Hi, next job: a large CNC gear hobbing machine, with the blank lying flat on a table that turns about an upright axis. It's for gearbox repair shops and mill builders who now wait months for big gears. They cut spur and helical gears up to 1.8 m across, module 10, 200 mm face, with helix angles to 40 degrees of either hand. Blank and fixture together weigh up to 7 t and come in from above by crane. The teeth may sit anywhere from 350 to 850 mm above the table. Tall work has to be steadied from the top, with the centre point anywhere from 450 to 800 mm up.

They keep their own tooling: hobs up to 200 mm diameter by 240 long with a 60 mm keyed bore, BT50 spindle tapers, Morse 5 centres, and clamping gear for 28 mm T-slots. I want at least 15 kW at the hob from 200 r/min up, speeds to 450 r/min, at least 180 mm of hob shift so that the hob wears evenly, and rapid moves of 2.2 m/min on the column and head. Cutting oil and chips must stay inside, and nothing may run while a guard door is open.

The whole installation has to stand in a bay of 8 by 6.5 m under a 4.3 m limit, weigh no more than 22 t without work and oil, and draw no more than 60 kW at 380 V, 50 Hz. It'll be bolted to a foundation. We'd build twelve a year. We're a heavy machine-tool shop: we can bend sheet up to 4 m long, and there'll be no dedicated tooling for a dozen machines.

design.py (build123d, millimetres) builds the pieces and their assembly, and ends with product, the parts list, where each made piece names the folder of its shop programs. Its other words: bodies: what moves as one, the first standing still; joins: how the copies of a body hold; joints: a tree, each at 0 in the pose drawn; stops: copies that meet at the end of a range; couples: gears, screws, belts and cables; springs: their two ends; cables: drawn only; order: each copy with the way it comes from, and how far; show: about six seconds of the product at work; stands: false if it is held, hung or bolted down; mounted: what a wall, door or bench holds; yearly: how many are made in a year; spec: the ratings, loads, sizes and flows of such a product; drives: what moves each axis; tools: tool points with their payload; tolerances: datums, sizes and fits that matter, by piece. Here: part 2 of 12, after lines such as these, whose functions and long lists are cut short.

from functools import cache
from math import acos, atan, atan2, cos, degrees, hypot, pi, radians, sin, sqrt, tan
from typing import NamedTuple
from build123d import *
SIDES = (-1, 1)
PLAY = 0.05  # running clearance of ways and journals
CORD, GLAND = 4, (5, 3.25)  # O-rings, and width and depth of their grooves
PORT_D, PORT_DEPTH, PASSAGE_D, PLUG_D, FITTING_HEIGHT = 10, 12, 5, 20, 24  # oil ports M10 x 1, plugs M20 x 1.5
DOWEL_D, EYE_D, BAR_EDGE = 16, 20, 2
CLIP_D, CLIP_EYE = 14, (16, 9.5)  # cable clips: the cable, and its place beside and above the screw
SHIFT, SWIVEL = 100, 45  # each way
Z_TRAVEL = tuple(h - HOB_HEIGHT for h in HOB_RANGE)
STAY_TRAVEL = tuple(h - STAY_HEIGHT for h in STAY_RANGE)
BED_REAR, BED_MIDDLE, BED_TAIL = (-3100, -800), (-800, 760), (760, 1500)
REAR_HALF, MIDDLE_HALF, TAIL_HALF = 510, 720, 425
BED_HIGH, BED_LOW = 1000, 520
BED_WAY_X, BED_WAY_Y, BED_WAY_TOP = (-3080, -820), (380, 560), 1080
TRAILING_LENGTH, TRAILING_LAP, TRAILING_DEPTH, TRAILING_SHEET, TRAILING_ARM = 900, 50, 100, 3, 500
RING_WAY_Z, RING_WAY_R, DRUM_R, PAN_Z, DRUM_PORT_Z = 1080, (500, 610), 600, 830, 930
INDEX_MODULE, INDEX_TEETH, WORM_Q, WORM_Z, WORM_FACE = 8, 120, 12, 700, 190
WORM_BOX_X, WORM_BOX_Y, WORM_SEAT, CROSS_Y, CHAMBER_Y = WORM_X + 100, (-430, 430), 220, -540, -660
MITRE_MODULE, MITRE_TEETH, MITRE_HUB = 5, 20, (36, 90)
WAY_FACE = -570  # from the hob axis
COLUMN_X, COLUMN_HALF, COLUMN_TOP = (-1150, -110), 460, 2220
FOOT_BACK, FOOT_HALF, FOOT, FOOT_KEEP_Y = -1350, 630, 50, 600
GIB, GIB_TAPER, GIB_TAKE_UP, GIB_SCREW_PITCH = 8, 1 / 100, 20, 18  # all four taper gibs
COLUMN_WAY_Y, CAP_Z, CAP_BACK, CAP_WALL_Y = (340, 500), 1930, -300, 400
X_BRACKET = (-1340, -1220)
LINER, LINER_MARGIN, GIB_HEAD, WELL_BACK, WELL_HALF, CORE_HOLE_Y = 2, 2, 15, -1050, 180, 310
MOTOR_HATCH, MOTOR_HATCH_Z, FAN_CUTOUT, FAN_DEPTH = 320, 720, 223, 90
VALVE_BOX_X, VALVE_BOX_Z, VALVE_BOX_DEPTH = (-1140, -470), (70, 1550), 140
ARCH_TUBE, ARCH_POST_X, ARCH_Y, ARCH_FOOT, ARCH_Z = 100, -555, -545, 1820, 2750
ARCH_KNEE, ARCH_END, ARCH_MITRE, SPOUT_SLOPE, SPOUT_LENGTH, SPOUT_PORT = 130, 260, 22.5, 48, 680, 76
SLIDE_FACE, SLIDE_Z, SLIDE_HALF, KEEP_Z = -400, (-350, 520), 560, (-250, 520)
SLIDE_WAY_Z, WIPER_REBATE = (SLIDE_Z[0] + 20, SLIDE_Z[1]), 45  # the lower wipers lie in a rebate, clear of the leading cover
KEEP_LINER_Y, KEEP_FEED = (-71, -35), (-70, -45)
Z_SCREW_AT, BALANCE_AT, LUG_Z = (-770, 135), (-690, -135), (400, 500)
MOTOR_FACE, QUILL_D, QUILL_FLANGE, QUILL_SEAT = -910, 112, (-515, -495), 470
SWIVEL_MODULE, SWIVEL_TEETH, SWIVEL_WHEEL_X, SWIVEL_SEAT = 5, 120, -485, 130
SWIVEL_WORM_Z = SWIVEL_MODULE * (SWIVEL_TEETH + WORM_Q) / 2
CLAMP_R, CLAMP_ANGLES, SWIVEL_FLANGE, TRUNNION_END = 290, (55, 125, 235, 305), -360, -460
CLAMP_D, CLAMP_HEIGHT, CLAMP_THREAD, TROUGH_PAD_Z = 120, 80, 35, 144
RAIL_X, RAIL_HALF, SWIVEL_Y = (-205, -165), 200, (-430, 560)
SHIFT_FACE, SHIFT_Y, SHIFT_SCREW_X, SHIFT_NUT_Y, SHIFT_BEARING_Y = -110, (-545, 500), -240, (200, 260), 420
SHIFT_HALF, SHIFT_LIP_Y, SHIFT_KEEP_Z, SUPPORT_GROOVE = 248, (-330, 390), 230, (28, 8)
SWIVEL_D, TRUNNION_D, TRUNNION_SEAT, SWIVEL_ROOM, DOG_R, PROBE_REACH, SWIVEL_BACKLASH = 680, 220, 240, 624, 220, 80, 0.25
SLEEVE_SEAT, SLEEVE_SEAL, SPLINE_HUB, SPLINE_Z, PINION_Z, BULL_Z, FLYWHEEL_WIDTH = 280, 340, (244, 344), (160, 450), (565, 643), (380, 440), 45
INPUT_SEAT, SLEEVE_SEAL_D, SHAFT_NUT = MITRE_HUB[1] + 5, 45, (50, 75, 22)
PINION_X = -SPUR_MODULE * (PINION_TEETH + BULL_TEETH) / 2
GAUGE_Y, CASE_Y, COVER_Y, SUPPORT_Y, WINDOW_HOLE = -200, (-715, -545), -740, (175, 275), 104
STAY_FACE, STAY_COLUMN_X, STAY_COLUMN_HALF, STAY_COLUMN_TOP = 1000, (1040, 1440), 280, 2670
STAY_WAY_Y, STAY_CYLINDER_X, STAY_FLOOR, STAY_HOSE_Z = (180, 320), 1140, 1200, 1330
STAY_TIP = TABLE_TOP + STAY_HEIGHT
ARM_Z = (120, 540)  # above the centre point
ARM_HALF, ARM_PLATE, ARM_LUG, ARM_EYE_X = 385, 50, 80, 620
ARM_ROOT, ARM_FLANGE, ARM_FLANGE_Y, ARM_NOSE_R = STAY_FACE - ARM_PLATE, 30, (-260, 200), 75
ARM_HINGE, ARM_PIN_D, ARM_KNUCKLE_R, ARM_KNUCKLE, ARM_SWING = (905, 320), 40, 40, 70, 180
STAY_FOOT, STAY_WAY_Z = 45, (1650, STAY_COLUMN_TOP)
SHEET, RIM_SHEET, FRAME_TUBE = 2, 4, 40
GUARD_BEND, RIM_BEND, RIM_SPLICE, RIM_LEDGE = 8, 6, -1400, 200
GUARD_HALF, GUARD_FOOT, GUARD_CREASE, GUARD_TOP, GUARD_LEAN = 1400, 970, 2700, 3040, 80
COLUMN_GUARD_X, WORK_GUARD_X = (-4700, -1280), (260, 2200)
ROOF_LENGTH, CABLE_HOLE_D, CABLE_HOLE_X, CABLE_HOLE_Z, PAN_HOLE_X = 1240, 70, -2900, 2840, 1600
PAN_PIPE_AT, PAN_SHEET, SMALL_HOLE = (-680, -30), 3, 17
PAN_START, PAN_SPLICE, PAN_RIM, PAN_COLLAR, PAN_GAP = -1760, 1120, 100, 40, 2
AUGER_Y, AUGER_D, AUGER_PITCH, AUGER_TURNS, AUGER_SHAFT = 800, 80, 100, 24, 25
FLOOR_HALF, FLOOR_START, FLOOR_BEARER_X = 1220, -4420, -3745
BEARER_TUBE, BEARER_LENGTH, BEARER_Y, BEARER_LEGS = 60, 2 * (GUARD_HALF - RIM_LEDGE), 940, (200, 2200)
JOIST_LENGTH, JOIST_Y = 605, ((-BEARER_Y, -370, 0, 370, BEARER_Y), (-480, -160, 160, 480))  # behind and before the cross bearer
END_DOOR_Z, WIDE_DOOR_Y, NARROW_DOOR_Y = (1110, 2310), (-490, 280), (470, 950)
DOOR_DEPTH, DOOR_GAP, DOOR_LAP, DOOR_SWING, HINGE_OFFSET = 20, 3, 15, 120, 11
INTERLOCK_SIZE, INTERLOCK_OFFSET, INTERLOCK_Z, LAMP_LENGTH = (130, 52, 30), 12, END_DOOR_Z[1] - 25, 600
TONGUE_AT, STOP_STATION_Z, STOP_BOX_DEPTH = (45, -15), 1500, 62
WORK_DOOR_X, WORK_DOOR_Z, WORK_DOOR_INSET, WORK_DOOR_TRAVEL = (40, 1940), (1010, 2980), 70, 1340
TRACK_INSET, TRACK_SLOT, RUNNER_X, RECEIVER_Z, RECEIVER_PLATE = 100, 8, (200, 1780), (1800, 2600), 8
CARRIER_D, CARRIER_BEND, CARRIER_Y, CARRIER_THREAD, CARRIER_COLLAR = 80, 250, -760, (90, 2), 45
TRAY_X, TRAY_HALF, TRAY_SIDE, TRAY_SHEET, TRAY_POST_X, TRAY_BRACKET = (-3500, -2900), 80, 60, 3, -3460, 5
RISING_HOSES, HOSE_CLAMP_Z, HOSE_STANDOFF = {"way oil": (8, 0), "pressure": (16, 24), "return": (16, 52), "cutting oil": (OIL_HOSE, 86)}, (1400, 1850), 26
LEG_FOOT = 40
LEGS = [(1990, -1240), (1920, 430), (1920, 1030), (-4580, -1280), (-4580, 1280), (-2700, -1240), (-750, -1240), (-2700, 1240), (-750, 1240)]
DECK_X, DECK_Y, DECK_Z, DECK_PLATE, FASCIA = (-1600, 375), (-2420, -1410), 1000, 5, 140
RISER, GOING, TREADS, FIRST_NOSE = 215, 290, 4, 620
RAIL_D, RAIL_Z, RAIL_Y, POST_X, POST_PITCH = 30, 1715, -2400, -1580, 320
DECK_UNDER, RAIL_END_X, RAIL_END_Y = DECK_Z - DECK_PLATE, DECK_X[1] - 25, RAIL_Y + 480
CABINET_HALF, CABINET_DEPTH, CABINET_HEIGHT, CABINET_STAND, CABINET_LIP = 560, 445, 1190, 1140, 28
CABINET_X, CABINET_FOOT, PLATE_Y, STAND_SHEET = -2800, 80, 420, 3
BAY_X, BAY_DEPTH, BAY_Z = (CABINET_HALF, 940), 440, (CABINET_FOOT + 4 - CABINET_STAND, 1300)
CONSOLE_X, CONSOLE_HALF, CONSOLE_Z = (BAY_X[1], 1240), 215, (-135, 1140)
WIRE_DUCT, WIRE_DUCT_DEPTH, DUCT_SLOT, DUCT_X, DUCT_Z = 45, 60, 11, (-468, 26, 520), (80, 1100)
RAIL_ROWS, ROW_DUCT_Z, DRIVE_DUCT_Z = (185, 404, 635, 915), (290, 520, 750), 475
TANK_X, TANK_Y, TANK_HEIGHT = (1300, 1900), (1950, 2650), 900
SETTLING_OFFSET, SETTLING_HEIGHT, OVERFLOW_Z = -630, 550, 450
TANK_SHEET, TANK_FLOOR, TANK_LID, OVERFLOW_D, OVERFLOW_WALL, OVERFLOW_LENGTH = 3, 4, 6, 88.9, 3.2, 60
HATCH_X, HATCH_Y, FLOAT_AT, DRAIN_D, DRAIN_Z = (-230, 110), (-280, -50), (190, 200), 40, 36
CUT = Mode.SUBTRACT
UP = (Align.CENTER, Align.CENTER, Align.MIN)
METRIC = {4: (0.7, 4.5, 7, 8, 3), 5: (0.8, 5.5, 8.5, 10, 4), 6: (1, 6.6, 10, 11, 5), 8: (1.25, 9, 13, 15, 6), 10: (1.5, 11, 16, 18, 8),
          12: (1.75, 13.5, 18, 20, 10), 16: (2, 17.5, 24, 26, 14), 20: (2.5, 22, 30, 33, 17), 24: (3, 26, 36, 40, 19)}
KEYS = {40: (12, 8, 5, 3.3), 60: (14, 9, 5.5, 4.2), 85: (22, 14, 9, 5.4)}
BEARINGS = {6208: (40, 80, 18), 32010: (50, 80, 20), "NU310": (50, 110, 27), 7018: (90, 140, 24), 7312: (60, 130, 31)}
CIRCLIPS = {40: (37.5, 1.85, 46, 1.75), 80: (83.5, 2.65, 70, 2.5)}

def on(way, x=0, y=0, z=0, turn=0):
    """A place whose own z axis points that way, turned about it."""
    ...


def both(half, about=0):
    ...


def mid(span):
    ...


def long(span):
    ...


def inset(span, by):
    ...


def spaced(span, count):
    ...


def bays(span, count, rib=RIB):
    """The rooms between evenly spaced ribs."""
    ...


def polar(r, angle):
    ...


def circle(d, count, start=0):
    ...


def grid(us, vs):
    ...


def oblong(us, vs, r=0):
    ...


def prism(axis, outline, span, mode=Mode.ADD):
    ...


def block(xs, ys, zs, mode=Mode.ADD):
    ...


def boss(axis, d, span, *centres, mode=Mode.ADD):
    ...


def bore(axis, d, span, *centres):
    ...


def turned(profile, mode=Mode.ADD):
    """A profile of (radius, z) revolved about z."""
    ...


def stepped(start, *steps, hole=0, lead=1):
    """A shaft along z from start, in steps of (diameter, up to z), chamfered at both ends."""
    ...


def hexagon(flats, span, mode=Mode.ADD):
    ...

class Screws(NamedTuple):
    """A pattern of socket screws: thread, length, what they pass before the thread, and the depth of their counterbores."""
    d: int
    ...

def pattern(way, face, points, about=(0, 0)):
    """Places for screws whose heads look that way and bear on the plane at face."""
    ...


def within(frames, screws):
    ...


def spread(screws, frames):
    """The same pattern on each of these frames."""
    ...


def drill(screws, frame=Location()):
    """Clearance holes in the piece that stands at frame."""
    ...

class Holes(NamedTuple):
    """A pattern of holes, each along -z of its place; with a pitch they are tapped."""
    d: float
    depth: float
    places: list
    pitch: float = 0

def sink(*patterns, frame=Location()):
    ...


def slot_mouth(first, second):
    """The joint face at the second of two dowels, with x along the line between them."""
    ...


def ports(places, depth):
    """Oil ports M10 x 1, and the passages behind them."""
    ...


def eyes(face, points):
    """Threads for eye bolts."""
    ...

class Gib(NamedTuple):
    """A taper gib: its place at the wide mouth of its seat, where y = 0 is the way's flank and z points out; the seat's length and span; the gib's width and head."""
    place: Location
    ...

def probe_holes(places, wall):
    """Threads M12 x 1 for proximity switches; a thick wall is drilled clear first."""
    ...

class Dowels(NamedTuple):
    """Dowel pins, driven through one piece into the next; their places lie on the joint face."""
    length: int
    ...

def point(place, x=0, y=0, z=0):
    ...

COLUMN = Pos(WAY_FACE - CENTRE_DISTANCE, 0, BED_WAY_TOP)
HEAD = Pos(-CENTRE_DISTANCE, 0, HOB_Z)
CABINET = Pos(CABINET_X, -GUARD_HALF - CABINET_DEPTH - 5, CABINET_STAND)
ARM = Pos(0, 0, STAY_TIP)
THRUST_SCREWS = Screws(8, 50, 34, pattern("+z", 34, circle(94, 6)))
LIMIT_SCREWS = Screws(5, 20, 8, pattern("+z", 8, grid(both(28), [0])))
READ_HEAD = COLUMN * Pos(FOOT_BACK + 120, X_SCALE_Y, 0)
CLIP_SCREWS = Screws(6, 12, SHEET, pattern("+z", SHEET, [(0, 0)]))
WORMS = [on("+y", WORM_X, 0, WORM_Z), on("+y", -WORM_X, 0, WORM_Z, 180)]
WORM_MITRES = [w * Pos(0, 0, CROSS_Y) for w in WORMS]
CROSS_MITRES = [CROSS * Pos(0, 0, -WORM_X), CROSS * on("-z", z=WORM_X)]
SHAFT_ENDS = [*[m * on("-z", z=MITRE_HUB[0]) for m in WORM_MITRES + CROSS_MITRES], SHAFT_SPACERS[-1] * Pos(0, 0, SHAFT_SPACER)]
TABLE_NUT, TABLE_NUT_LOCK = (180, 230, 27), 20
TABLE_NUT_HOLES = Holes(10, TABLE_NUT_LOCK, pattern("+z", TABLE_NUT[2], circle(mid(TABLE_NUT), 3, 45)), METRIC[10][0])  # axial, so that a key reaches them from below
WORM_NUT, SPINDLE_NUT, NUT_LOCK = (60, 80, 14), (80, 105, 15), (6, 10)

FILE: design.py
COLUMN_WAY_EYE = eyes(CAP_Z - FOOT, [(COLUMN_X[1] / 2, 0)])
COLUMN_EYES, CAP_EYES = eyes(COLUMN_TOP, grid((-1050, -400), both(380))), eyes(COLUMN_TOP, grid([-200], both(CAP_WALL_Y)))
CAP_DOWELS = Dowels(50, 29, 25, pattern("+z", CAP_Z, grid([-200], both(CAP_WALL_Y))))
CAP_SLOT = slot_mouth(*CAP_DOWELS.places)
STOREYS = bays((FOOT, CAP_Z - 45), 4)
CORE_COVERS = [on("-x", COLUMN_X[0], y, mid(STOREYS[2])) for y in both(CORE_HOLE_Y)]
CORE_COVER_SCREWS = Screws(6, 12, SHEET, pattern("+z", SHEET, grid(spaced(both(550), 3), both(93))))
MOTOR_COVER = on("-x", COLUMN_X[0], 0, MOTOR_HATCH_Z)
MOTOR_COVER_SCREWS = Screws(6, 12, SHEET, pattern("+z", SHEET, grid(*[both(MOTOR_HATCH / 2 + 12)] * 2)))
COLUMN_LINER, SLIDE_LINER = (-FOOT_BACK, long(BED_WAY_Y)), (long(SLIDE_WAY_Z), long(COLUMN_WAY_Y))
COLUMN_LINERS = [on(way, FOOT_BACK / 2, y, LINER / 2) for way, y in zip(("-z", "+z"), both(mid(BED_WAY_Y)))]
SLIDE_LINERS = [on("+x", WAY_FACE + LINER / 2, y, mid(SLIDE_WAY_Z)) * on(way) for way, y in zip(("-z", "+z"), both(mid(COLUMN_WAY_Y)))]


def zigzag(length, width):
    """The line of a liner's oil groove; it is fed at its first point."""
    return [(x, (width / 2 - 30) * (-1) ** k) for k, x in enumerate(spaced(both(length / 2 - 90), length // 110))]


FOOT_PORTS = ports(pattern("+z", FOOT, [point(liner, *zigzag(*COLUMN_LINER)[0])[:2] for liner in COLUMN_LINERS]), FOOT - LINER)
FOOT_PASSAGES = Holes(18, FOOT, pattern("+z", FOOT, [point(COLUMN.inverse() * READ_HEAD)[:2], (mid(X_BRACKET), 130)]))
COLUMN_OILER, SLIDE_OILER = on("-x", COLUMN_X[0], 0, 200, -90), on("-y", WAY_FACE - 70, -SLIDE_HALF, 20)
OILERS = [HEAD * SLIDE_OILER, COLUMN * COLUMN_OILER]
X_GIB = Gib(on("-x", FOOT_BACK, BED_WAY_Y[1], -40), -FOOT_BACK, (-41, 40 + LINER), 76, 60)
Z_GIB = Gib(Pos(WAY_FACE - 55, COLUMN_WAY_Y[1], SLIDE_Z[1]), long(KEEP_Z), (-56, 55 + LINER), 106, 56)
Y_GIB = Gib(on("+y", mid(RAIL_X), SHIFT_LIP_Y[1], RAIL_HALF, 180), long(SHIFT_LIP_Y), (-20, 21), 38, 46)
Z_READ_HEAD, FLAG_HALF = on("+y", WAY_FACE - 250, SLIDE_HALF, mid(KEEP_Z), 90), 45
Z_SCALE = HEAD * Z_READ_HEAD * Pos(-mid(Z_TRAVEL), 0, BED_HIGH - BED_WAY_TOP)
Z_SWITCHES = [Z_SCALE * Pos(x, -50, 0) for x in both(long(Z_TRAVEL) / 2 + FLAG_HALF)]
FLAG_SCREWS = Screws(8, 25, 6, pattern("+z", 6, grid(both(25), [-185])))
Z_READ_HEAD_SCREWS = Screws(6, 20, FLAG_SCREWS.grip, pattern("+z", FLAG_SCREWS.grip, grid(both(30), [0])))
COLUMN_KEEPS = [Pos(FOOT_BACK / 2, s * FOOT_KEEP_Y, BED_HIGH - BED_WAY_TOP - PLAY) * Rot(0, 0, 90 - 90 * s) for s in SIDES]
COLUMN_KEEP_SCREWS = Screws(16, 60, 30, pattern("-z", -30, grid(spaced(both(600), 5), [0])))
SKIRT_SCREWS = Screws(6, 20, SHEET, pattern("+y", 30 + SHEET, grid(spaced(both(600), 4), [105])))
# The two rear screws of each skirt pass through an arm of the trailing cover as well
SKIRT_PLACES = sorted(within(COLUMN_KEEPS, SKIRT_SCREWS), key=lambda at: at.position.X > FOOT_BACK + TRAILING_ARM)
TRAILING_ARM_SCREWS = SKIRT_SCREWS._replace(grip=SHEET + TRAILING_SHEET, places=[at * Pos(0, 0, TRAILING_SHEET) for at in SKIRT_PLACES[:4]])
WIPERS = [Pos(0, s * mid(BED_WAY_Y), 0) for s in SIDES]
WIPER_SCREWS = Screws(6, 20, 10, pattern("+x", 10, grid(both(60), [25])))
X_BRACKET_SCREWS = Screws(16, 80, FOOT, pattern("+z", FOOT, grid(inset(X_BRACKET, 28), both(75))))
CAP_SCREWS = Screws(20, 200, 168, pattern("+z", CAP_Z + 168, grid((-255, -150), both(CAP_WALL_Y))), COLUMN_TOP - CAP_Z - 168)
VALVE_BOX_SCREWS = Screws(8, 16, SHEET, pattern("-y", -COLUMN_HALF - SHEET, grid(inset(VALVE_BOX_X, 80), inset(VALVE_BOX_Z, 80))))
VALVE_PORT = (VALVE_BOX_X[0] + 150, -COLUMN_HALF - VALVE_BOX_DEPTH / 2)
CARRIER_FITTING = COLUMN * Pos(*VALVE_PORT, VALVE_BOX_Z[1] + SHEET)
Z_CABLE_AT, Z_CABLE_HOLE = (COLUMN_X[0] + 70, -COLUMN_HALF - 18), 22
COLUMN_CLIPS = [*[on("-y", Z_CABLE_AT[0] - CLIP_EYE[0], -COLUMN_HALF, z) for z in (1750, 2120)], Pos(Z_CABLE_AT[0] - CLIP_EYE[0], -250, COLUMN_TOP),
                on("+z", -600, 300, COLUMN_TOP, -90)]
MANIFOLD_SCREWS = Screws(8, 80, 64, pattern("-y", -COLUMN_HALF - 64, grid((-1000, -620), [1150])))
ARCH_BRACKET_X = (-950, -350)
SPOUT = COLUMN * Pos(ARCH_END + ARCH_TUBE / 2, ARCH_Y, ARCH_Z) * Rot(-90 - SPOUT_SLOPE, 0, 0)
ARCH_BRACKET_SCREWS = Screws(12, 25, 8, pattern("-y", -COLUMN_HALF - 8, grid(spaced(inset(ARCH_BRACKET_X, 50), 3), [ARCH_FOOT + 50])))

# Axial slide and head
SLIDE_KEEPS = [on("-x", WAY_FACE + COLUMN_X[1] - PLAY, s * 536, mid(KEEP_Z), 90 - 90 * s) for s in SIDES]
SLIDE_KEEP_SCREWS = Screws(16, 60, 35, pattern("+z", 35, grid(spaced(both(330), 4), [0])))
KEEP_PORT = Holes(PORT_D, PORT_DEPTH, [on("+y", KEEP_FEED[0], 24, SLIDE_KEEP_SCREWS.grip / 2)], 1)
KEEP_PASSAGES = Holes(9, 70, KEEP_PORT.places), Holes(PASSAGE_D, SLIDE_KEEP_SCREWS.grip / 2 - LINER, [on("-z", *KEEP_FEED, LINER)])
SLIDE_WIPERS = [on("+x", WAY_FACE, y, z, angle) for z, angle in zip(SLIDE_WAY_Z, (0, 180)) for y in both(COLUMN_WAY_Y[1] - long(BED_WAY_Y) / 2)]
OILER_SCREWS = Screws(6, 40, 30, pattern("+z", 30, grid([0], both(40))), 10)
OILER_ROWS = spaced(both(24), 4)
SLIDE_PORTS = ports(pattern("+x", WAY_FACE + 68, [point(liner, *zigzag(*SLIDE_LINER)[0])[1:] for liner in SLIDE_LINERS]), 68 - LINER)
SWIVEL_WORM_PORT = ports([on("+x", SLIDE_FACE, -40, SWIVEL_WORM_Z + 30)], 66)
SLIDE_EYES = eyes(SLIDE_Z[1], grid([SLIDE_FACE - 70], both(250)))
HEAD_SENSOR_BOX = on("+x", SLIDE_FACE, 0, SLIDE_Z[1] - 60, 90)
A_PROBE = probe_holes([on("-x", WAY_FACE - 30, 0, -DOG_R)], 30)
SWIVEL_DOGS = Dowels(50, 0, 26, pattern("-z", -10, [polar(DOG_R, angle) for angle in both(SWIVEL)]))
Y_PROBES = probe_holes(pattern("+z", TROUGH_PAD_Z, grid([-265], inset(SHIFT_NUT_Y, 4 - SHIFT))), PROBE_REACH - 11)
# A jet over the mesh of the mitres oils them, the splines and the shift screw; the trough is sucked dry at both ends
MITRE_PORT = ports([Pos(PINION_X - 42, -42, TROUGH_PAD_Z)], 70)
MITRE_DRAINS = ports(pattern("-z", -TROUGH_PAD_Z, grid([PINION_X - 42], (-65, 375))), 70)
SHIFT_PORTS = ports(pattern("+x", SHIFT_FACE, grid([-120], both(175))), SHIFT_FACE - RAIL_X[1])
SHIFT_GROOVES = [oblong(inset(SHIFT_LIP_Y, 30), both(4, z), 3) for z in both(175)]
SHIFT_CLAMP_Y = both(200, mid(SHIFT_LIP_Y))
SHIFT_CLAMP_SEAT = Holes(38, long(SHIFT_CLAMP_Y) * GIB_TAPER, [Pos(mid(RAIL_X) + 2, SHIFT_CLAMP_Y[0], SHIFT_HALF)])
SHIFT_CLAMPS = Holes(24, SHIFT_HALF - RAIL_HALF - Y_GIB.back(SHIFT_CLAMP_Y[1] - SHIFT_LIP_Y[1]) + 0.2,
                     [SHIFT_CLAMP_SEAT.places[0] * step for step in (Pos(0, 0, -SHIFT_CLAMP_SEAT.depth), Pos(0, long(SHIFT_CLAMP_Y), 0))], 1.5)
SHIFT_WIPERS = [on("+x", RAIL_X[1], SHIFT_Y[1], z, 90) for z in both(110)]
SHIFT_EYE = eyes(SHIFT_HALF, [(mid((RAIL_X[1], SHIFT_FACE)), -340)])
CASE_PLUGS = Holes(PLUG_D, 32, [on(way, -150, mid(CASE_Y), z) for way, z in zip(("-z", "+z"), both(260))], 1.5)
SUPPORT_PORT = ports([Pos(0, mid(SUPPORT_Y), 70)], 32)
OUTBOARD_BUSH = on("+y", 0, SUPPORT_Y[0])
WAY_UNIONS = [*within([COLUMN], FOOT_PORTS[0]), *[at for some_ports in (SLIDE_PORTS, SWIVEL_WORM_PORT, SHIFT_PORTS) for at in within([HEAD], some_ports[0])],
              *within([HEAD], spread(KEEP_PORT, SLIDE_KEEPS))]
DRIVE_BRACKET_SCREWS = Screws(16, 60, 30, pattern("-x", WAY_FACE - 30, grid(both(280), (-280, 250, 450))))
MAIN_MOTOR = on("-x", MOTOR_FACE, turn=-90)
MAIN_MOTOR_SCREWS = Screws(16, 50, 20, pattern("+z", 20, circle(300, 4, 45)))
SWIVEL_WORM = on("-y", SWIVEL_WHEEL_X, 0, SWIVEL_WORM_Z, 90)
SWIVEL_MOTOR = SWIVEL_WORM * Pos(0, 0, SLIDE_HALF)
SWIVEL_COUPLING = SWIVEL_MOTOR * on("+z", z=-112, turn=180)
SWIVEL_WHEEL = on("+x", SWIVEL_WHEEL_X)
SWIVEL_WHEEL_SCREWS = Screws(12, 75, TRUNNION_END - QUILL_FLANGE[0] - PLAY, pattern("-x", QUILL_FLANGE[0], circle(165, 6)))
CLAMPS = [on("+x", SWIVEL_FLANGE, *polar(CLAMP_R, a)) for a in CLAMP_ANGLES]
QUILL = on("-x", PINION_X)
MAIN_COUPLING = Pos(0, 0, 520)
INPUT = QUILL * Rot(0, 0, 180 / MITRE_TEETH)
PINION = on("-y", PINION_X)
NOSE_KEEPS = [on("-y", worm.position.X, WORM_BOX_Y[0], WORM_Z + 72) for worm in WORMS]  # a washer holds each nose bearing's outer ring on its shoulder
MITRES, END_WASHERS = [*WORM_MITRES, *CROSS_MITRES, HEAD * INPUT], [*SHAFT_ENDS, HEAD * INPUT * on("-z", z=MITRE_HUB[0]), *NOSE_KEEPS]
# Each mitre of the hob drive runs in two tapered roller bearings, back to back, which a lock nut sets: 28,000 h at rated torque
SLEEVE_BEARINGS = [HEAD * PINION * Pos(0, 0, z) for z in (MITRE_HUB[1], SLEEVE_SEAT)]
INPUT_BEARINGS = [HEAD * INPUT * Pos(0, 0, z) for z in (INPUT_SEAT, QUILL_SEAT)]
SLEEVE_SPACER = (MITRE_HUB[1] + BEARINGS[32010][2], SLEEVE_SEAT)
SLEEVE_SCREWS = Screws(8, 16, 7, pattern("+x", RAIL_X[1] - 9, grid(both(40, -mid(SLEEVE_SPACER)), [0])), 9)
SPINDLE = on("-y", 0, GAUGE_Y)
HOB = on("+y")
SHIFT_DRIVE = on("+y", SHIFT_SCREW_X, SHIFT_BEARING_Y)
SHIFT_COUPLING = SHIFT_DRIVE * Pos(0, 0, 52)
SHIFT_NUT = on("+y", SHIFT_SCREW_X, SHIFT_NUT_Y[1])
SHIFT_MOTOR = on("+y", SHIFT_SCREW_X, SWIVEL_Y[1], turn=180)
SHIFT_THRUST_SCREWS = Screws(6, 40, 28, pattern("+z", 28, circle(58, 4)))
SHIFT_NUT_SCREWS = Screws(8, 25, 12, pattern("+z", 12, circle(65, 4, 45)))
SHIFT_MOTOR_SCREWS = Screws(8, 25, 12, pattern("+z", 12, circle(145, 4, 45)))
SHIFT_BRACKET_SCREWS = Screws(12, 50, 31, pattern("+x", SHIFT_FACE - 24, grid([mid(SHIFT_NUT_Y)], both(35))), 24)
SHIFT_PINS = [on("+x", -340, y, 54) for y in (SHIFT_NUT_Y[0] - SHIFT - 8, SHIFT_NUT_Y[1] + SHIFT + 8)]
SHIFT_KEEPS = [on("-x", RAIL_X[0] - PLAY, mid(SHIFT_LIP_Y), s * SHIFT_KEEP_Z, 90 * (1 - s) - 90) for s in SIDES]
SHIFT_KEEP_SCREWS = Screws(12, 40, 20, pattern("+z", 20, grid(spaced(both(320), 4), [0])))
NOSE_CAP_SCREWS = Screws(6, 20, 9, pattern("-z", 46, circle(158, 6, 30)), 9)
DRIVE_KEY_SCREWS = Screws(8, 25, 13, pattern("-z", -5, grid(both(50), [0])), 14)
COVER_SCREWS = Screws(10, 35, 14, pattern("-y", COVER_Y + 11, [(x, s * z) for s in SIDES for x, z in ((-295, 90), (-270, 241), (-115, 244), (20, 211))]), 11)
COVER_DOWELS = Dowels(50, 19, 33, pattern("-y", CASE_Y[0], [(-200, 244), (-294, -165)]))
COVER_SLOT = slot_mouth(*COVER_DOWELS.places)
WINDOW_SCREWS = Screws(5, 20, 10, pattern("-y", COVER_Y - 10, [(-130, -197), (20, -105), (30, 96), (-56, 189), (-165, 109), (-216, -110)]))
SUPPORT_CLAMPS = [on("+x", SHIFT_FACE, mid(SUPPORT_Y), s * 125, 90 + 90 * s) for s in SIDES]
SUPPORT_CLAMP_SCREWS = Screws(20, 80, 50, pattern("+z", 50, [(0, 0)]))
NOZZLE_AT, NOZZLE_Y, NOZZLE_BLOCK = (SHIFT_FACE + 30, 0, 200), spaced(both(70), 3), (60, 210, 60)  # one jet is always on the cut as the hob shifts
NOZZLE_SCREWS = Screws(8, 80, 60, pattern("+x", SHIFT_FACE + 60, grid(both(35), [NOZZLE_AT[2] - 20])))

# Support column
STAY_COLUMN_SCREWS = Screws(24, 80, STAY_FOOT - 2, pattern("+z", BED_LOW + STAY_FOOT - 2, grid((920, 1180, 1440), both(360))), 2)
STAY_DOWELS = Dowels(70, STAY_FOOT, 30, pattern("+z", BED_LOW, [(1310, -360), (985, 360)]))
STAY_EYES = eyes(STAY_COLUMN_TOP, grid([mid(STAY_COLUMN_X)], both(195)))
STAY_SWITCHES = [on("-y", STAY_COLUMN_X[0] + 65, -STAY_COLUMN_HALF, STAY_TIP + z + travel, 90) for z, travel in zip(inset(ARM_Z, 5), STAY_TRAVEL)]
ARM_EYE = eyes(ARM_Z[1] - 70, [(ARM_EYE_X, 0)])
ARM_GIB = Gib(Pos(mid((STAY_FACE, STAY_COLUMN_X[0])), STAY_WAY_Y[1], ARM_Z[1]), long(ARM_Z), (-20, 21), 38, 56)
STAY_SLIDE_EYE = eyes(ARM_Z[1], [(STAY_FACE - 15, 0)])
ARM_CLAMP_SCREWS = Screws(20, 80, 50, pattern("-x", ARM_ROOT - 50, [(ARM_FLANGE_Y[0] + 32, mid(ARM_Z))]))
ARM_PIN = ARM * Pos(*ARM_HINGE, ARM_Z[0])
ARM_WIPERS = [on("-x", STAY_FACE, y, z, angle) for z, angle in zip(ARM_Z, (180, 0)) for y in both(mid(STAY_WAY_Y))]
ARM_PORTS = ports(pattern("-x", ARM_ROOT, grid(both(mid(STAY_WAY_Y) + 35), [mid(ARM_Z)])), ARM_PLATE)
ARM_GROOVES = [oblong(both(50, y), both(4, mid(ARM_Z)), 3) for y in both(mid(STAY_WAY_Y))]
STAY_KEEPS = [on("+x", STAY_COLUMN_X[0] + PLAY, s * (ARM_HALF - 25), mid(ARM_Z), 90 - 90 * s) for s in SIDES]
STAY_KEEP_SCREWS = Screws(16, 50, 25, pattern("+z", 25, grid(spaced(both(160), 3), [0])))
STAY_CYLINDER = Pos(STAY_CYLINDER_X, 0, STAY_FLOOR)
CYLINDER_SCREWS = Screws(12, 40, 20, pattern("+z", 20, grid(both(50), both(50))))
BALANCE = Pos(*BALANCE_AT, LUG_Z[1])

# Guards: a wall's own x runs along it, its y inward
GUARD_X = (COLUMN_GUARD_X[0], WORK_GUARD_X[1])
OPENING_X = (COLUMN_GUARD_X[1], WORK_GUARD_X[0])
FRONT = Pos(0, -GUARD_HALF, 0)
ENDS = [Pos(GUARD_X[1], 0, 0) * Rot(0, 0, 90), Pos(GUARD_X[0], 0, 0) * Rot(0, 0, -90)]


def walls(span):
    """The front and the rear place of a side wall."""
    return [Pos(mid(span), s * GUARD_HALF, 0) * Rot(0, 0, 90 + 90 * s) for s in SIDES]


def sill_screws(length, count):
    return Screws(8, 16, SHEET, pattern("+z", GUARD_FOOT + SHEET, grid(spaced(both(length / 2 - 250), count), [35])))


WORK_PANEL_X, COLUMN_PANEL_X = (WORK_GUARD_X[0], GUARD_X[1] - SHEET), (GUARD_X[0] + SHEET, COLUMN_GUARD_X[1])
# Each wall beside the column is two panels, which meet on its middle post behind the cabinet
COLUMN_FRONT_PANEL, *COLUMN_PANELS = [wall for span in bays(COLUMN_PANEL_X, 2, 0)[::-1] for wall in walls(span)]
COLUMN_PANEL_LENGTH = long(COLUMN_PANEL_X) / 2
WORK_SILL, COLUMN_SILL, REAR_SILL, END_SILL = sill_screws(long(WORK_PANEL_X), 4), sill_screws(COLUMN_PANEL_LENGTH, 3), sill_screws(long(OPENING_X), 4), sill_screws(2 * GUARD_HALF, 5)
SILL_SCREWS = Screws(8, 16, SHEET, [*within(walls(WORK_PANEL_X), WORK_SILL), *within([COLUMN_FRONT_PANEL, *COLUMN_PANELS], COLUMN_SILL),
                                    *within(walls(OPENING_X)[1:], REAR_SILL), *within(ENDS, END_SILL)])
POST_INSET, POST_TOP = SHEET + FRAME_TUBE / 2, GUARD_CREASE - 50
POST_FOOT, STILE_FOOT = GUARD_FOOT + GUARD_BEND + SHEET, WORK_DOOR_Z[0] + GUARD_BEND + SHEET
SIDE_POSTS = [w * Pos(x, POST_INSET, POST_FOOT) for span in (WORK_PANEL_X, COLUMN_PANEL_X) for w in walls(span) for x in spaced(both(long(span) / 2 - 80), 3)]
GUARD_POSTS = SIDE_POSTS + [e * Pos(x, POST_INSET, POST_FOOT) for e in ENDS
                            for x in (WIDE_DOOR_Y[0] - 30, mid((WIDE_DOOR_Y[1], NARROW_DOOR_Y[0])), NARROW_DOOR_Y[1] + 30)]
GUARD_POSTS += [walls(OPENING_X)[1] * Pos(x, POST_INSET, POST_FOOT) for x in spaced(both(long(OPENING_X) / 2 - 80), 3)]
GUARD_POSTS.append(FRONT * Pos(TRAY_POST_X, POST_INSET, POST_FOOT))
# The carrier's upper and lower run, and the tray in which the lower one lies
CARRIER_HIGH = CARRIER_FITTING.position.Z + CARRIER_COLLAR + CARRIER_BEND
CARRIER_LOW = CARRIER_HIGH - 2 * CARRIER_BEND
TRAY = Pos(0, CARRIER_Y, CARRIER_LOW - CARRIER_COLLAR)
CARRIER_CLAMP = Pos(TRAY_X[1] - 30, 0, 0)
CARRIER_CLAMP_SCREWS = Screws(8, 16, TRAY_SHEET, pattern("-z", -TRAY_SHEET, grid([0], both(48))))
TRAY_BRACKETS = [TRAY * Pos(x, 0, -TRAY_SHEET) for x in inset((TRAY_POST_X, mid(COLUMN_PANEL_X)), (FRAME_TUBE + TRAY_BRACKET) / 2)]
HOSE_CLAMPS = [FRONT * Pos(mid(COLUMN_PANEL_X), SHEET + FRAME_TUBE, z) for z in HOSE_CLAMP_Z]
LEAN_ANGLE = atan2(GUARD_LEAN, GUARD_TOP - GUARD_CREASE)
CABLE_HOLE = FRONT * Pos(CABLE_HOLE_X, (CABLE_HOLE_Z - GUARD_CREASE) * tan(LEAN_ANGLE), CABLE_HOLE_Z) * Rot(90 - degrees(LEAN_ANGLE), 0, 0)
JAMBS = [FRONT * Pos(x, 0, 0) for x in (OPENING_X[0], OPENING_X[1] - SHEET)]
PAN_X, PAN_HALF, PAN_TOP = (PAN_START, GUARD_X[1] - 90), GUARD_HALF - 90, PAN_Z + PAN_SHEET
COLLARS = [on("-z", z=PAN_TOP + PAN_COLLAR), on("+z", z=PAN_TOP)]  # front and rear
AUGERS = [on("+x", PAN_START, y, PAN_TOP + PAN_SHEET + AUGER_D / 2 + 1, 180) for y in both(AUGER_Y)]
AUGER_SCREWS = Screws(8, 16, PAN_SHEET, pattern("+z", PAN_SHEET, grid([0], both(36))))
AUGER_CABLES = grid([PAN_START - 290], both(AUGER_Y))
FLOOR_SCREWS = [Screws(8, 16, PAN_SHEET, pattern(way, s * (REAR_HALF + PAN_SHEET), grid(spaced(inset((BED_REAR[0], PAN_START), 120), 3), [PAN_Z + 30])))
                for s, way in zip(SIDES, ("-y", "+y"))]
# The floor lies on a cross bearer and two long ones, each on two legs, and on joists from the cross bearer to the end rim and the bed
FLOOR_BEARERS = [on("+y", FLOOR_BEARER_X, -BEARER_LENGTH / 2, PAN_Z - BEARER_TUBE / 2, 90),
                 *[on("+x", FLOOR_BEARER_X + BEARER_TUBE / 2, y, PAN_Z - BEARER_TUBE / 2) for y in both(BEARER_Y)]]
FLOOR_JOISTS = [on(way, x, y, PAN_Z - FRAME_TUBE / 2) for way, x, ys in zip(("-x", "+x"), both(BEARER_TUBE / 2, FLOOR_BEARER_X), JOIST_Y) for y in ys]
LEG_SOCKETS = Holes(41, RIM_SHEET, [on("+x", BEARER_TUBE / 2, 0, z) for z in BEARER_LEGS])
ALL_LEGS = LEGS + [point(at)[:2] for at in within(FLOOR_BEARERS, LEG_SOCKETS)]
PAN_SCREWS = Screws(8, 16, PAN_SHEET, pattern("+z", PAN_Z + PAN_SHEET, grid(both(600), both(400))))
TRACK_X = (WORK_DOOR_X[0] - WORK_DOOR_TRAVEL, WORK_DOOR_X[1])
TRACK_SCREWS = Screws(6, 20, 13, pattern("+z", GUARD_FOOT + 13, grid(spaced(inset(TRACK_X, 20), 9), [TRACK_INSET])), 9)
RUNNER_SCREWS = Screws(6, 12, SHEET, pattern("+z", WORK_DOOR_Z[0] + SHEET, [(x + d, TRACK_INSET) for x in RUNNER_X for d in both(25)]))
HANDLE_X, HANDLE_Z = WORK_DOOR_X[0] + 60, (1130, 2320)
HANDLE_SCREWS = Screws(8, 16, SHEET, pattern("+y", WORK_DOOR_INSET + SHEET, grid([HANDLE_X], inset(HANDLE_Z, 80))))
LEG_THREAD = Holes(20, 55, [on("-z", z=LEG_FOOT)], METRIC[20][0])
INTERLOCK_SCREWS = Screws(6, 40, INTERLOCK_SIZE[2], pattern("-z", -INTERLOCK_SIZE[2], grid(both(35), [0])))
# Work door, wide door, narrow door, service door; each actuator's tongue is locked in its switch when the door is shut
INTERLOCKS = [FRONT * Pos(WORK_GUARD_X[0] + 220, POST_INSET, INTERLOCK_Z),
              *[wall * on("+z", span[1] - 120, POST_INSET, INTERLOCK_Z, 180) for wall, span in ((ENDS[0], WIDE_DOOR_Y), (ENDS[0], NARROW_DOOR_Y), (ENDS[1], WIDE_DOOR_Y))]]

ACTUATORS = [INTERLOCKS[0] * Pos(TONGUE_AT[0] + WORK_DOOR_TRAVEL, WORK_DOOR_INSET - POST_INSET, TONGUE_AT[1]),
             *[at * Pos(TONGUE_AT[0], POST_INSET + DOOR_DEPTH + DOOR_GAP - SHEET, TONGUE_AT[1]) for at in INTERLOCKS[1:]]]
# An emergency stop inside each end, beside the doors
STOP_STATIONS = [end * on("-y", WIDE_DOOR_Y[1] + 55, SHEET + FRAME_TUBE, STOP_STATION_Z, 90) for end in ENDS]
SWITCH_BRACKET = on("+x", z=FRAME_TUBE / 2)
WORK_LAMP = Pos(0, ROOF_LENGTH - 100, GUARD_TOP)
LAMP_SCREWS = Screws(6, 12, SHEET, pattern("+z", SHEET, grid(both(LAMP_LENGTH / 2 - 50), [0])))


def guard_rails(span):
    return [w * on("+x", RAIL_SHORT - long(span) / 2, POST_INSET, POST_TOP + FRAME_TUBE / 2) for w in walls(span)]


# The rail that ties the rear panel's posts to both its neighbours, and the work door's stiles, are cut like the posts; the door's rails like the work guard's
RAIL_SHORT = (POST_TOP - POST_FOOT - long(OPENING_X)) / 2
REAR_RAIL = guard_rails(inset(OPENING_X, -2 * RAIL_SHORT))[1]
WORK_RAIL = long(WORK_PANEL_X) - 2 * RAIL_SHORT
DOOR_STILES = [FRONT * Pos(x, WORK_DOOR_INSET + POST_INSET, STILE_FOOT) for x in both((WORK_RAIL + FRAME_TUBE) / 2, mid(WORK_DOOR_X))]
DOOR_RAILS = [DOOR_STILES[0] * on("+x", FRAME_TUBE / 2, 0, z) for z in (140, POST_TOP - POST_FOOT - FRAME_TUBE / 2)]
DOOR_RECEIVERS = [FRONT * Pos(TRACK_X[0], WORK_DOOR_INSET, z) for z in RECEIVER_Z]


class Door(NamedTuple):
    """A hinged door: the middle of its outer face, its size, the side of its hinges as seen from outside, and the radius of its folds."""
    place: Location
    width: float
    height: float
    side: int
    bend: float

    @property
    def hinges(self):
        return [self.place * Pos(self.side * (self.width / 2 + HINGE_OFFSET), 0, z) * Rot(0, 90 + 90 * self.side, 0) for z in both(self.height / 2 - 130)]


def door_on(wall, xs, zs, side, bend=SHEET):
    return Door(wall * Pos(mid(xs), -DOOR_DEPTH - DOOR_GAP, mid(zs)), long(xs), long(zs), side, bend)


CONSOLE = CABINET * Pos(CONSOLE_X[1], BAY_DEPTH / 2, 0) * Rot(0, 0, 90)
CONSOLE_DOOR_Z = (CONSOLE_Z[0] + 25, 380)
DOORS = {
    "Wide door": door_on(ENDS[0], WIDE_DOOR_Y, END_DOOR_Z, -1),
    "Narrow door": door_on(ENDS[0], NARROW_DOOR_Y, END_DOOR_Z, -1),
    "Service door": door_on(ENDS[1], WIDE_DOOR_Y, END_DOOR_Z, -1),
    "Left cabinet door": door_on(CABINET, (14 - CABINET_HALF, -2), (8, CABINET_HEIGHT - 8), -1),
    "Right cabinet door": door_on(CABINET, (2, CABINET_HALF - 14), (8, CABINET_HEIGHT - 8), 1),
    "Bay door": door_on(CABINET, inset(BAY_X, 14), inset(BAY_Z, 4), 1, 2 * SHEET),
    "Console door": door_on(CONSOLE, both(CONSOLE_HALF - 20), CONSOLE_DOOR_Z, -1),
    "Valve box door": door_on(COLUMN * Pos(0, -COLUMN_HALF - VALVE_BOX_DEPTH, 0), inset(VALVE_BOX_X, 17), inset(VALVE_BOX_Z, 4), -1),
}
# Quarter-turn locks: door, place, and where the cam points when shut; the last has the long cam
LOCKS = [("Wide door", (350, 0), 300), ("Service door", (350, 0), 300), ("Left cabinet door", (210, -528), 210),
         ("Right cabinet door", (-210, -528), 210), ("Right cabinet door", (110, -528), 210), ("Console door", (-90, -180), 220),
         ("Console door", (-90, 150), 90), ("Bay door", (-20, 60), 180)]
LOCK_PLACES = [DOORS[door].place * on("-y", x, 0, z, shut) for door, (x, z), shut in LOCKS]
# Paddle latches: place, and the reach of the bolt
LATCHES = {"Narrow door": (Pos(150, 0, 0), 86), "Valve box door": (Pos(115, 0, 160), 196)}
CATCH_Y = DOOR_DEPTH + DOOR_GAP + SHEET + 0.1  # from a door's face to behind its frame
# Doors of the electrics, and how far the stud on the side wall lies beyond and behind their hinged edge; each is bonded to it
EARTHED = {"Left cabinet door": (12, 200), "Right cabinet door": (12, 110), "Bay door": (12, 110), "Console door": (18, 110)}
DOOR_STUDS = [door.place * on("+y", door.side * (door.width / 2 - 60), SHEET, 260 - door.height / 2) for door in map(DOORS.get, EARTHED)]
WALL_STUDS = [door.place * on("-x" if door.side > 0 else "+x", door.side * (door.width / 2 + wall), depth, 260 - door.height / 2)
              for door, (wall, depth) in zip(map(DOORS.get, EARTHED), EARTHED.values())]
RIM_STUD = FRONT * Pos(CABINET_X - 100, 160, PAN_Z)

# Platform
NOSES = [(FIRST_NOSE + k * GOING, DECK_Z - (k + 1) * RISER) for k in range(TREADS)]
PLATFORM_LEG_X = [POST_X + k * POST_PITCH for k in (0, 3, 5)]
RAIL_POSTS = [Pos(POST_X + k * POST_PITCH, RAIL_Y, DECK_UNDER) for k in range(6)] + [Pos(POST_X, RAIL_Y + y, DECK_UNDER) * Rot(0, 0, 90) for y in (200, 390)]

# Cabinet
PLATE = CABINET * Pos(0, PLATE_Y, 0)
PLATE_POINTS = grid((-425, 480), (125, 1055))
BAY_PLATE_POINTS = grid(inset(BAY_X, 60), (-250, 950))
PLATE_SCREWS = Screws(8, 16, 3, pattern("-y", 0, PLATE_POINTS))
BAY_PLATE = CABINET * Pos(0, PLATE_Y + BAY_DEPTH - CABINET_DEPTH, 0)
BAY_PLATE_SCREWS = Screws(8, 16, 3, pattern("-y", 0, BAY_PLATE_POINTS))
UPRIGHT_DUCTS = [Pos(x, 0, mid(DUCT_Z)) * Rot(0, 90, 0) for x in DUCT_X]
LONG_DUCTS = [Pos(mid(DUCT_X[::2]), 0, z) for z in DUCT_Z]
SHORT_DUCTS = [Pos(mid(DUCT_X[:2]), 0, DRIVE_DUCT_Z), *[Pos(mid(DUCT_X[1:]), 0, z) for z in ROW_DUCT_Z]]
DIN_RAILS = [Pos(mid(DUCT_X[1:]), 0, z) for z in RAIL_ROWS[:3]]
BOARD_RAIL = Pos(180, 0, RAIL_ROWS[3])
# row, first place, count, then width, height, depth and poles
RAIL_DEVICES = {"Interface board": (3, 115, 2, 118, 90, 50, 10), "Control breaker": (2, 76, 3, 36, 85, 72, 2), "Motor breaker": (2, 196, 4, 45, 90, 78, 3),
                "Contactor": (1, 81, 4, 48, 78, 90, 3), "Relay": (1, 273, 5, 26, 76, 65, 2), "Safety relay": (1, 423, 1, 45, 90, 100, 3),
                "Terminal row": (0, 298, 1, 334, 60, 48, 32),
                "Earth block": (0, 97, 1, 56, 60, 48, 4)}
ON_RAIL = {name: [PLATE * Pos(x + k * (width + 2), 0, RAIL_ROWS[row]) for k in range(count)] for name, (row, x, count, width, *_) in RAIL_DEVICES.items()}
LINE_MODULE, *AXIS_MODULES = [Pos(x, 0, 815) for x in (-320, -245, -195)]
BAY_MODULES = [Pos(mid(BAY_X), 0, z) for z in (60, 640)]
POWER_SUPPLY, REACTOR, TRANSFORMER = Pos(-315, 0, 305), Pos(-80, 0, 305), Pos(400, 0, 905)
DUCT_SCREWS = Screws(5, 8, 2, pattern("-y", -2, grid(both(180), [0])))
DIN_SCREWS = Screws(5, 8, 1, pattern("-y", -1, grid(both(100), [0])))
MODULE_SCREWS = Screws(6, 12, 3, pattern("-y", -3, grid([0], both(205))))
UNIT_SCREWS = Screws(6, 12, 3, pattern("-y", -3, grid([0], both(125))))
TRANSFORMER_SCREWS = Screws(6, 12, 3, pattern("-y", -3, grid([0], both(82))))
STAND_SCREWS = Screws(6, 12, SHEET, pattern("-y", -SHEET, grid(both(CABINET_HALF - 17), (BAY_Z[0] + 100, -100))))
CABINET_FEET = [Pos(x, y, -CABINET_STAND) for x, y in grid(inset((-CABINET_HALF, BAY_X[1]), 45), inset((0, CABINET_DEPTH), 45))]
CABINET_GLANDS = grid((-290, -155, 375), [300])
LAMP_AT, ROOF_VENT_Y, BREAKER_AT, FAN_AT, BAY_PORT = (315, 35), 360, (245, 680), (230, 960), (245, 205)
LAMP_D, LAMP_BASE, LAMP_TIER, RISER_CABLE_X = 40, 100, 44, -155
ROOF_GLANDS = grid((RISER_CABLE_X - 14, RISER_CABLE_X + 62), [50])  # power and signals, inside the riser duct
LAMP_TIERS = [CABINET * Pos(*LAMP_AT, CABINET_HEIGHT + LAMP_BASE + k * LAMP_TIER) for k in range(3)]
CNC_Z, MACHINE_PANEL_Z, STOP_BUTTON_AT = 885, 565, (183, 560)
ISOLATOR_AT, ISOLATOR_SIZE, ISOLATOR_BUSH = (330, 170), (220, 150, 120), 40  # outside, on the left wall
ISOLATOR = on("-x", -CABINET_HALF - ISOLATOR_SIZE[2], *ISOLATOR_AT)
LINE_CONTACTOR = Pos(BAY_X[0] + 76, 0, 350)
CONTACTOR_SCREWS = Screws(6, 12, 3, pattern("-y", -3, grid([0], both(64))))
# Fans in the bay's back and roof move air past the motor modules; a third cools the main motor's well
BAY_FAN, BAY_OUTLET = Pos(mid(BAY_X), BAY_DEPTH, -600) * Rot(0, 0, 180), on("+y", mid(BAY_X), BAY_DEPTH / 2 + 40, BAY_Z[1] + SHEET)
WELL_FAN = Pos(COLUMN_X[0] - SHEET, 0, MOTOR_HATCH_Z) * Rot(0, 0, -90)
BEZEL_SCREWS = Screws(5, 20, 12, pattern("-y", -12, grid(both(150), both(90))))
CLINCH_HOLE, CLINCH_D = 6.4, 8.7
BEZEL_POINTS = [(at.position.X, at.position.Z + z) for z in (CNC_Z, MACHINE_PANEL_Z) for at in BEZEL_SCREWS.places]
MAGNET = (40, 4)  # in the back of the hand wheel pendant
HAND_WHEEL = CABINET * Pos(mid(CONSOLE_X), BAY_DEPTH / 2 - CONSOLE_HALF, 930)
PENDANT_HOLE = HAND_WHEEL * on("-y", -100, 0, -380)

# Fluid units
TANK = Pos(mid(TANK_X), mid(TANK_Y), 0)
SETTLING_TANK = TANK * Pos(SETTLING_OFFSET, 0, 0)
LID_TOP = TANK_HEIGHT + TANK_LID
PUMP = TANK * Pos(-100, 150, LID_TOP)
HATCH_SCREWS = Screws(6, 12, SHEET, pattern("+z", LID_TOP + SHEET, grid(inset(HATCH_X, -8), inset(HATCH_Y, -8))))
FLOAT_PORT = Holes(33, TANK_LID, [Pos(*FLOAT_AT, LID_TOP)], 1.5)
TANK_DRAIN = on("+y", 0, long(TANK_Y) / 2, DRAIN_Z)
PUMP_SCREWS = Screws(8, 25, 12, pattern("+z", 12, circle(160, 4, 45)))
POWER_UNIT, OIL_COOLER = Pos(-4030, 650, 0), Pos(-4030, -650, 0)
# Cooler, hydraulic unit, hoses and cables pass through the guard's floor
FRONT_FLOOR_OPENINGS = [oblong(both(258, OIL_COOLER.position.X), both(238, OIL_COOLER.position.Y), 20), oblong((-3120, -2870), (-1198, -1110), 20),
                        oblong(both(30, BED_REAR[0] - 80), (-385, -305), 20)]
REAR_FLOOR_OPENINGS = [oblong((FLOOR_START - 100, POWER_UNIT.position.X + 110), both(178, POWER_UNIT.position.Y + 68), 90), oblong((-3575, -3515), (190, 280), 25)]


# ---------------------------------------------------------------- standard parts and bought units


@cache
def make_screw(d, length):
    _, _, head, _, socket = METRIC[d]
    with BuildPart() as p:
        stepped(-length, (d, 0), (head, d), lead=min(0.1 * d, 0.6))
        hexagon(socket, (0.45 * d, d), CUT)
    return p.part


@cache
def make_ring(hole, d, length):
    """A plain sleeve, spacer or bush."""
    with BuildPart() as p:
        stepped(0, (d, length), hole=hole, lead=0.3)
    return p.part


def make_inner_ring(number):
    d, outside, width = BEARINGS[number]
    return make_ring(d, d + 0.32 * (outside - d), width)


def make_outer_ring(number):
    d, outside, width = BEARINGS[number]
    return make_ring(d + 0.32 * (outside - d) + 0.6, outside, width)


@cache
def make_circlip(seat):
    groove, _, edge, thickness = CIRCLIPS[seat]
    with BuildPart() as p:
        boss("z", max(groove, edge), (0, thickness))
        bore("z", min(groove, edge), (0, thickness))
        block((0, seat), both(seat / 10), (0, thickness), CUT)
    return p.part


@cache
def make_o_ring(d):
    """For a spigot or piston of that diameter."""
    with BuildPart() as p:
        Torus((d - 7 + CORD) / 2, CORD / 2)
    return p.part


@cache
def make_lip_seal(shaft, outside, width):
    """The lip looks toward +z."""
    r, rim = shaft / 2, outside / 2
    with BuildPart() as p:
        turned([(r + 1.5, 0), (rim, 0), (rim, width), (rim - 2.5, width), (rim - 2.5, 2.5), (r + 4, 2.5), (r + 4, width - 1), (r + 1, width - 1), (r - 0.4, width - 2.5)])
    return p.part


@cache
def make_dowel(length, d=DOWEL_D):
    with BuildPart() as p:
        stepped(0, (d, length), lead=d / 10)
    return p.part


@cache
def make_eye_bolt():
    with BuildPart() as p:
        stepped(-30, (EYE_D, 0), (40, 14))
        with Locations(on("+x", z=38)):
            Torus(28, 8)
    return p.part


@cache
def make_fitting(kind):
    """An oil fitting with a taper thread M10 x 1, which seals before the hexagon seats; a tee's run lies along y."""
    with BuildPart() as p:
        stepped(-8, (PORT_D, 2), lead=0.5)
        hexagon(14, (2, 9))
        if kind == "nipple":
            turned([(0, 9), (2.5, 9), (2.5, 13), (3.3, 15), (2, 18), (0, 18)])
        else:
            stepped(9, (11, 15), (13, FITTING_HEIGHT))
        if kind == "tee":
            boss("y", 10, both(18), (0, FITTING_HEIGHT - 8))
            bore("y", 3, both(18), (0, FITTING_HEIGHT - 8))
        bore("z", 2, (-8, FITTING_HEIGHT - 8 * (kind == "tee")))
    return p.part


@cache
def make_plug():
    with BuildPart() as p:
        stepped(-12, (PLUG_D, 0), (26, 5))
        hexagon(10, (-3, 5), CUT)
    return p.part


def make_breather():
    """An elbow with a vented filler cap."""
    with BuildPart() as p:
        stepped(-8, (PLUG_D, 0), (28, 45))
        boss("y", 24, (0, 30), (0, 28))
        boss("y", 42, (30, 52), (0, 28))
        bore("z", 14, (-8, 36))
        bore("y", 12, (0, 46), (0, 28))
        bore("x", 4, both(21), (40, 28))
    return p.part


@cache
def make_limit_switch():
    with BuildPart() as p:
        prism("z", oblong(both(35), both(20), 4), (0, LIMIT_SCREWS.grip))
        prism("z", oblong(both(20), both(20), 3), (LIMIT_SCREWS.grip, 76))
        boss("y", 12, (-30, -20), (0, 24))
        drill(LIMIT_SCREWS)
    return p.part


@cache
def make_probe():
    """A proximity switch M12 with its lock nut."""
    with BuildPart() as p:
        stepped(-PROBE_REACH, (12, 14), (9, 26), lead=0.5)
        hexagon(17, (0, 4))
    return p.part


def taper_gib(gib):
    """One screw draws it into its seat, and a jack screw beside that locks it."""
    tip, neck, top = GIB_TAKE_UP - gib.length, GIB_TAKE_UP, GIB_TAKE_UP + GIB_HEAD
    with BuildPart() as p:
        prism("x", [(PLAY, tip), (gib.back(tip), tip), (gib.back(neck), neck), (gib.head, neck), (gib.head, top), (PLAY, top)], both(gib.width / 2))
        drill(gib.screws, gib.place)
        sink(gib.jack, frame=gib.place)
    return p.part


@cache
def make_thrust_housing(hole, d, width):
    """The screw-mounted outer ring of a double-row angular contact thrust bearing."""
    with BuildPart() as p:
        stepped(0, (d, width), hole=hole + 2 * PLAY, lead=0.5)
        drill(THRUST_SCREWS if d > 100 else SHIFT_THRUST_SCREWS)
    return p.part


def slotted_nut(d, outside, width):
    stepped(0, (outside - 8, 2), (outside, width), hole=d, lead=0.5)
    with PolarLocations(outside / 2, 4):
        Box(6, 7, width, align=UP, mode=CUT)


@cache
def make_lock_nut(d, outside, width):
    with BuildPart() as p:
        slotted_nut(d, outside, width)
    return p.part


def nut_lock(d, outside, width):
    """The thread for a lock nut's radial locking screw."""
    return Holes(NUT_LOCK[0], (outside - d) / 2 + 1, [Rot(0, 0, 45) * on("+x", outside / 2, 0, width / 2 + 1)], METRIC[NUT_LOCK[0]][0])


def nut_lock_screw(*nut):
    hole = nut_lock(*nut)
    return hole.places[0] * Pos(0, 0, NUT_LOCK[1] + 1 - hole.depth)


def make_locking_nut(*nut):
    with BuildPart() as p:
        slotted_nut(*nut)
        sink(nut_lock(*nut))
    return p.part


def make_table_nut():
    with BuildPart() as p:
        slotted_nut(*TABLE_NUT)
        sink(TABLE_NUT_HOLES)
    return p.part


@cache
def make_set_screw(d, length):
    with BuildPart() as p:
        stepped(-length, (d, 0), lead=0.6)
        hexagon(d / 2, (-0.6 * d, 0), CUT)
    return p.part


@cache
def make_cable_clip():
    """The cable runs along y."""
    with BuildPart() as p:
        prism("z", [(-8, -7.5, 7), (CLIP_EYE[0], -7.5), (CLIP_EYE[0], 7.5), (-8, 7.5, 7)], (0, SHEET))
        boss("y", CLIP_D + 3, both(7.5), CLIP_EYE)
        bore("y", CLIP_D, both(7.5), CLIP_EYE)
        drill(CLIP_SCREWS)
    return p.part


@cache
def make_nut(d, flats, height):
    with BuildPart() as p:
        hexagon(flats, (0, height))
        turned([(d / 2, 0), (flats / 2, 0), (0.6 * flats, 0.07 * flats), (0.6 * flats, height - 0.07 * flats), (flats / 2, height), (d / 2, height)], Mode.INTERSECT)
    return p.part


@cache
def make_key(d, span):
    width, height, depth, _ = KEYS[d]
    with BuildPart() as p:
        prism("x", oblong(both(width / 2), span, width / 2 - 0.1), (d / 2 - depth, d / 2 - depth + height))
    return p.part
